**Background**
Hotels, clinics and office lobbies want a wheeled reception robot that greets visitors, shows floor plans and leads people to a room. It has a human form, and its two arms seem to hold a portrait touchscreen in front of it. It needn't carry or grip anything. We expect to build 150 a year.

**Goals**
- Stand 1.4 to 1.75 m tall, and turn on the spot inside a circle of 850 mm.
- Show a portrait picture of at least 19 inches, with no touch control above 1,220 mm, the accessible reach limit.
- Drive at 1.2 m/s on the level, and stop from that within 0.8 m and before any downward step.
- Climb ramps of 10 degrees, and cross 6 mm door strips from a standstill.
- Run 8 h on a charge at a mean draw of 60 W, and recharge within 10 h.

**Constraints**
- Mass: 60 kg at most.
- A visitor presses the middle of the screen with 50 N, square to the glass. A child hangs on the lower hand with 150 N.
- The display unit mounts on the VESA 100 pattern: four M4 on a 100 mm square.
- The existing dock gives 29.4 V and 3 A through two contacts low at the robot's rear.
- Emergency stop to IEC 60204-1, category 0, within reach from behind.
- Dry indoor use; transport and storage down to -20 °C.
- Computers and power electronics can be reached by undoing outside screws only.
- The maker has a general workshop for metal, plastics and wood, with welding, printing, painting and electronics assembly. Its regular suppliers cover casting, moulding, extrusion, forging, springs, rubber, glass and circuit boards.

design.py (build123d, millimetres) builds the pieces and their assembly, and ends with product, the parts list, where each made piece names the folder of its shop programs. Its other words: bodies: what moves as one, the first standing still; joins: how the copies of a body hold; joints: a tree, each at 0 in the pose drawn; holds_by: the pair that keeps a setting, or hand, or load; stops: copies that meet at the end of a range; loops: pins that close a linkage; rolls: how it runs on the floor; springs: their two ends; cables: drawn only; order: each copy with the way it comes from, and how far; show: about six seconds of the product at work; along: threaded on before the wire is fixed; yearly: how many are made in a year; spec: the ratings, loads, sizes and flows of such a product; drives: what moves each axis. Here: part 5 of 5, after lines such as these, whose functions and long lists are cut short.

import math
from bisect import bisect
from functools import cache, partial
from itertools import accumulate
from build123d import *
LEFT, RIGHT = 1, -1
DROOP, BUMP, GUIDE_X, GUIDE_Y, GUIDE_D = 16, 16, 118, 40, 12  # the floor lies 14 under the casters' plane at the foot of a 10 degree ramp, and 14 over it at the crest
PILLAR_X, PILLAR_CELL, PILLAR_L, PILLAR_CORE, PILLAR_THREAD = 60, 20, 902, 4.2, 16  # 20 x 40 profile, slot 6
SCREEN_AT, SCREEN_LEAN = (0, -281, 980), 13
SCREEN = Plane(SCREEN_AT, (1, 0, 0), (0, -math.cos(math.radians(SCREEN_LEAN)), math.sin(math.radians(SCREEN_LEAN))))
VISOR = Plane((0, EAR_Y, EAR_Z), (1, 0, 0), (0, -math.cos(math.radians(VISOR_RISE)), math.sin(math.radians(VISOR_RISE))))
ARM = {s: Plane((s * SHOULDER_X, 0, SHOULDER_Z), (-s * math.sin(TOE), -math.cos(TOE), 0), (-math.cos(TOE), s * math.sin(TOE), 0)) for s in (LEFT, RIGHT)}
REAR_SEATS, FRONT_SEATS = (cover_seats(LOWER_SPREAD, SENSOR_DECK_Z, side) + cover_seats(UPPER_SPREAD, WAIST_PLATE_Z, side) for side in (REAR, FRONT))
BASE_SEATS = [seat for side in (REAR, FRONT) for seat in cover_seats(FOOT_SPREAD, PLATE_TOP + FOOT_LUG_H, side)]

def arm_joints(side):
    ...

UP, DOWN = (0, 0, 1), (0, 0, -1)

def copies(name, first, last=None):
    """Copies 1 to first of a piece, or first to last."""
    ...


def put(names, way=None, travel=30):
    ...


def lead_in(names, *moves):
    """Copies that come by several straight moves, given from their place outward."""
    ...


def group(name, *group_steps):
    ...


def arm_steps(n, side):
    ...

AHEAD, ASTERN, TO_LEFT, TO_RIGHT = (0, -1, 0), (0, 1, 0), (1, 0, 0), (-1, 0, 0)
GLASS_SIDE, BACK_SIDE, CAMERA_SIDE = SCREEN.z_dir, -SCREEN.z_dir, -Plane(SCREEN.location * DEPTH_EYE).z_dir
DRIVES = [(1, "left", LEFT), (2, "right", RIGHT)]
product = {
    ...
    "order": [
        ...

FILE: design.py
        group("sensors", put("Sensor deck-1"), put(copies("Board standoff", 5, 8), DOWN), put(["Loom edging-2", *copies("Deck bushing", 3, 4), "Laser scanner-1", "Controller-1"], UP), put(copies("Scanner screw", 4), DOWN),
              put(copies("Board screw", 5, 8), UP), put(["@rear lower lug", "@front lower lug"], DOWN), put(copies("Skirt screw", 4), UP)),
        put("@sensors", UP, PILLAR_L), put(copies("Post screw", 9, 12) + copies("Angle screw", 4), UP),
        put(copies("Slot nut", 5, 10), UP, PILLAR_L), put(copies("Slot nut", 11, 12), UP, PILLAR_L),
        put("Mast pin-3", TO_LEFT), put("Mast pin-4", TO_RIGHT), put(copies("Mast pin", 7, 8), ASTERN),
        put("Mast angle-3", TO_LEFT), put("Mast angle-4", TO_RIGHT), put(copies("Slot screw", 5, 6), TO_LEFT), put(copies("Slot screw", 7, 8), TO_RIGHT),
        group("computers", put("Computer plate-1"), put([*copies("Board standoff", 9, 12), "Fan-1"], AHEAD), put(copies("Fan screw", 4), AHEAD),
              put(["Window edging-1", "Android computer-1", "Navigation computer-1", *copies("Hatch standoff", 2), *copies("Panel standoff", 4)], ASTERN),
              put(copies("Board screw", 9, 12) + copies("Computer screw", 4), ASTERN, 50)),
        put("@computers", ASTERN, 60), put(copies("Slot screw", 9, 12), ASTERN, 100),
        group("switches", put("Switch panel-1"), put(["Power button-1", "Charging socket-1", "Dock receiver-1", "Rear sonar-1"], ASTERN, 50),
              put(["Power button nut-1", *copies("Panel nut", 2), "Sonar nut-1"], AHEAD, 40), put(["Battery breaker-1", "Release switch-1"], AHEAD), put(copies("Toggle nut", 2), ASTERN)),
        put("@switches", ASTERN, 60), put(copies("Panel screw", 4), ASTERN),  # its leads go on now, from the open sides; the pack is plugged in last

        put(copies("Pan standoff", 6), DOWN, 40), put("Base pan-1", DOWN, 70), put(copies("Pan screw", 6), DOWN),
        group("base", put("Base cover-1"), put("Base lug-1", TO_RIGHT), put("Base lug-2", TO_LEFT)),
        put("@base", UP, 1100), *[put(f"Cover {piece}-{n}", seat.z_dir) for n, seat in enumerate(BASE_SEATS, 9) for piece in ("washer", "screw")],
        group("waist plate", put("Waist plate-1"), put("Loom edging-3", UP), put(["@rear upper lug", "@front upper lug"], DOWN), put(copies("Skirt screw", 5, 8), UP)),
        put("@waist plate", UP, 400), *[lead_in(copies("Tie mount", 6)[n - 1::2], (-side * 8, 0, 0), (0, -200, 0)) for n, _, side in DRIVES],
        put("Waist-1", UP, 400), put(copies("Waist screw", 4), UP, 250),  # with a long bit
        group("skirt front", put("Skirt front-1"), put(["Slot window-1", *copies("Skirt rib", 2)], ASTERN, 200)),
        put("@skirt front", AHEAD, 260), *[put(f"Cover {piece}-{n}", seat.z_dir) for n, seat in enumerate(FRONT_SEATS, 5) for piece in ("washer", "screw")],
        put("Skirt rear-1", ASTERN, 260), *[put(f"Cover {piece}-{n}", seat.z_dir) for n, seat in enumerate(REAR_SEATS, 1) for piece in ("washer", "screw")],
        put("Hatch-1", ASTERN, 60), put(copies("Hatch screw", 4), ASTERN, 60),

        put(copies("Slot nut", 13, 14) + copies("Slot nut", 17, 18), UP, 120), put(copies("Slot nut", 15, 16) + copies("Slot nut", 19, 20), UP, 60),
        put("Mast pin-5", TO_LEFT), put("Mast pin-6", TO_RIGHT), put(copies("Mast pin", 9, 10), AHEAD),
        put("Cross plate-1", AHEAD), put(copies("Cross plate screw", 4), AHEAD), put("Lead bushing-1", ASTERN),
        *[step for n, out in ((1, TO_LEFT), (2, TO_RIGHT)) for step in (put(f"Chest strut-{n}", out, 60), put([f"Slot screw-{12 + n}", f"Slot screw-{14 + n}"], out, 50))],
        group("neck", put("Neck plate-1"), put("Neck post-1", UP), put(["Neck bushing-1", *copies("Neck screw", 2)], DOWN)),
        group("shoulders", put("Shoulder beam-1"), put([*copies("Long post", 5, 6), "Antenna-1", "Lead bushing-2"], UP), put(copies("Neck stand screw", 2), DOWN),
              put("@neck", UP), put(copies("Neck stand screw", 3, 4), UP)),
        put("@shoulders", UP), put(copies("Pillar screw", 5, 8), UP),
        group("chest", put("Chest-1"), put(["Left chest lug-1", "Right chest lug-1", "Speaker baffle-1", *copies("Chest rib", 2)], ASTERN, 150), put(copies("Lug insert", 21, 24), ASTERN, 130),
              put(copies("Speaker", 2), ASTERN, 130), put(copies("Speaker screw", 4), ASTERN, 130)),
        put("@chest", AHEAD, 160), put(copies("Chest screw", 4), ASTERN, 20),
        *[step for n, _, side in DRIVES for step in arm_steps(n, side)],
        group("tray", put("Screen tray-1"), put(copies("VESA standoff", 6) + copies("Screen standoff", 6) + copies("Board standoff", 21, 24) + copies("Foam strip", 3, 4), GLASS_SIDE),
              put(["Touch controller-1", "Voice board-1"], BACK_SIDE), put(copies("Board screw", 21, 24), BACK_SIDE)),
        group("screen back", put("Screen back-1"), put(["Corner knob-1", "Floor camera-1", *copies("Far drop sensor", 2)], BACK_SIDE),
              put(["Knob screw-1", *copies("Floor camera screw", 2), *copies("Far sensor screw", 4)], GLASS_SIDE)),
        group("bracket", put("Boom-1"), put("Boom cap-1", ASTERN), put("VESA plate-1", GLASS_SIDE), put("Spine-1", -SCREEN.y_dir), put(["Spine foot-1", "Lead bushing-3"], GLASS_SIDE)),
        group("depth camera", put("Depth camera-1"), put("Camera mount-1", CAMERA_SIDE), put(copies("Mount screw", 2), CAMERA_SIDE)),
        group("display", put("Display panel-1"), put(copies("Panel pad", 2), SCREEN.y_dir)),
        group("screen", put("Bezel-1"), put(["@display", "@depth camera", "Face camera-1", "Light sensor-1", *copies("Microphone", 2)], BACK_SIDE, 40), put(copies("Camera screw", 4), BACK_SIDE, 40),
              put(["Glass tape-1", "Depth window-1", "Lens window-1"], GLASS_SIDE), put("Touch glass-1", GLASS_SIDE),
              put("@tray", BACK_SIDE, 40), put(copies("Tray screw", 4), BACK_SIDE), put("@screen back", BACK_SIDE), put(copies("Screen screw", 6), BACK_SIDE),
              put("@bracket", BACK_SIDE), put(copies("VESA screw", 6), BACK_SIDE)),
        put("@screen", AHEAD, 200), put(copies("Boom screw", 4), ASTERN),
        group("back", put("Back-1"), put(["Left back lug-1", "Right back lug-1"], AHEAD, 150), put("Stop button-1", ASTERN, 60), put("Stop button nut-1", AHEAD, 50)),
        put("@back", ASTERN, 160), put(copies("Back screw", 4), ASTERN, 60),
        put("Shoulder deck-1", UP, 170), put(copies("Deck screw", 2), UP, 40), put("Head yoke-1", UP), put(["Neck bushing-2", *copies("Neck screw", 3, 4)], UP, 60),
        put("Ear bushing-1", TO_RIGHT), put("Ear bushing-2", TO_LEFT),
        *[step for n, name, side in DRIVES for step in (
            put(f"Head {name}-1", (side, 0, 0), 100), put(f"Lamp board-{n}", (side, 0, 0)), put(copies("Ear screw", 2 * n - 1, 2 * n), (side, 0, 0)),
            group(f"{name} ear", put(f"Ear ring-{n}"), put(f"Ear O-ring-{n}", (-side, 0, 0)), put(f"Ear cap-{n}", (side, 0, 0))), put(f"@{name} ear", (side, 0, 0)))],
        put("Visor-1", VISOR.z_dir, 200),
    ],
    "show": [{"light": True, "seconds": 0.5}, {"move": {"roll": 900}, "seconds": 2.2}, *[{"move": {"left suspension": lift}, "seconds": 0.5} for lift in (BUMP, 0)], {"move": {"roll": 0}, "seconds": 2.2}],
    "spec": {"size": [None, None, 1550], "grams": 48000,
             "volts": 25.2, "watts": 60, "run_hours": 8, "mates": [["VESA plate-1", "VESA 100"]],
             "loads": [{"on": "Bezel-1", "newtons": 50, "way": list(BACK_SIDE), "at": SCREEN_AT},
                       {"on": "Left arm outer-1", "newtons": 150, "way": DOWN, "at": list(ARM[LEFT].from_local_coords(arm_joints(LEFT)[1]))}]},  # a child hangs on the low hand
}
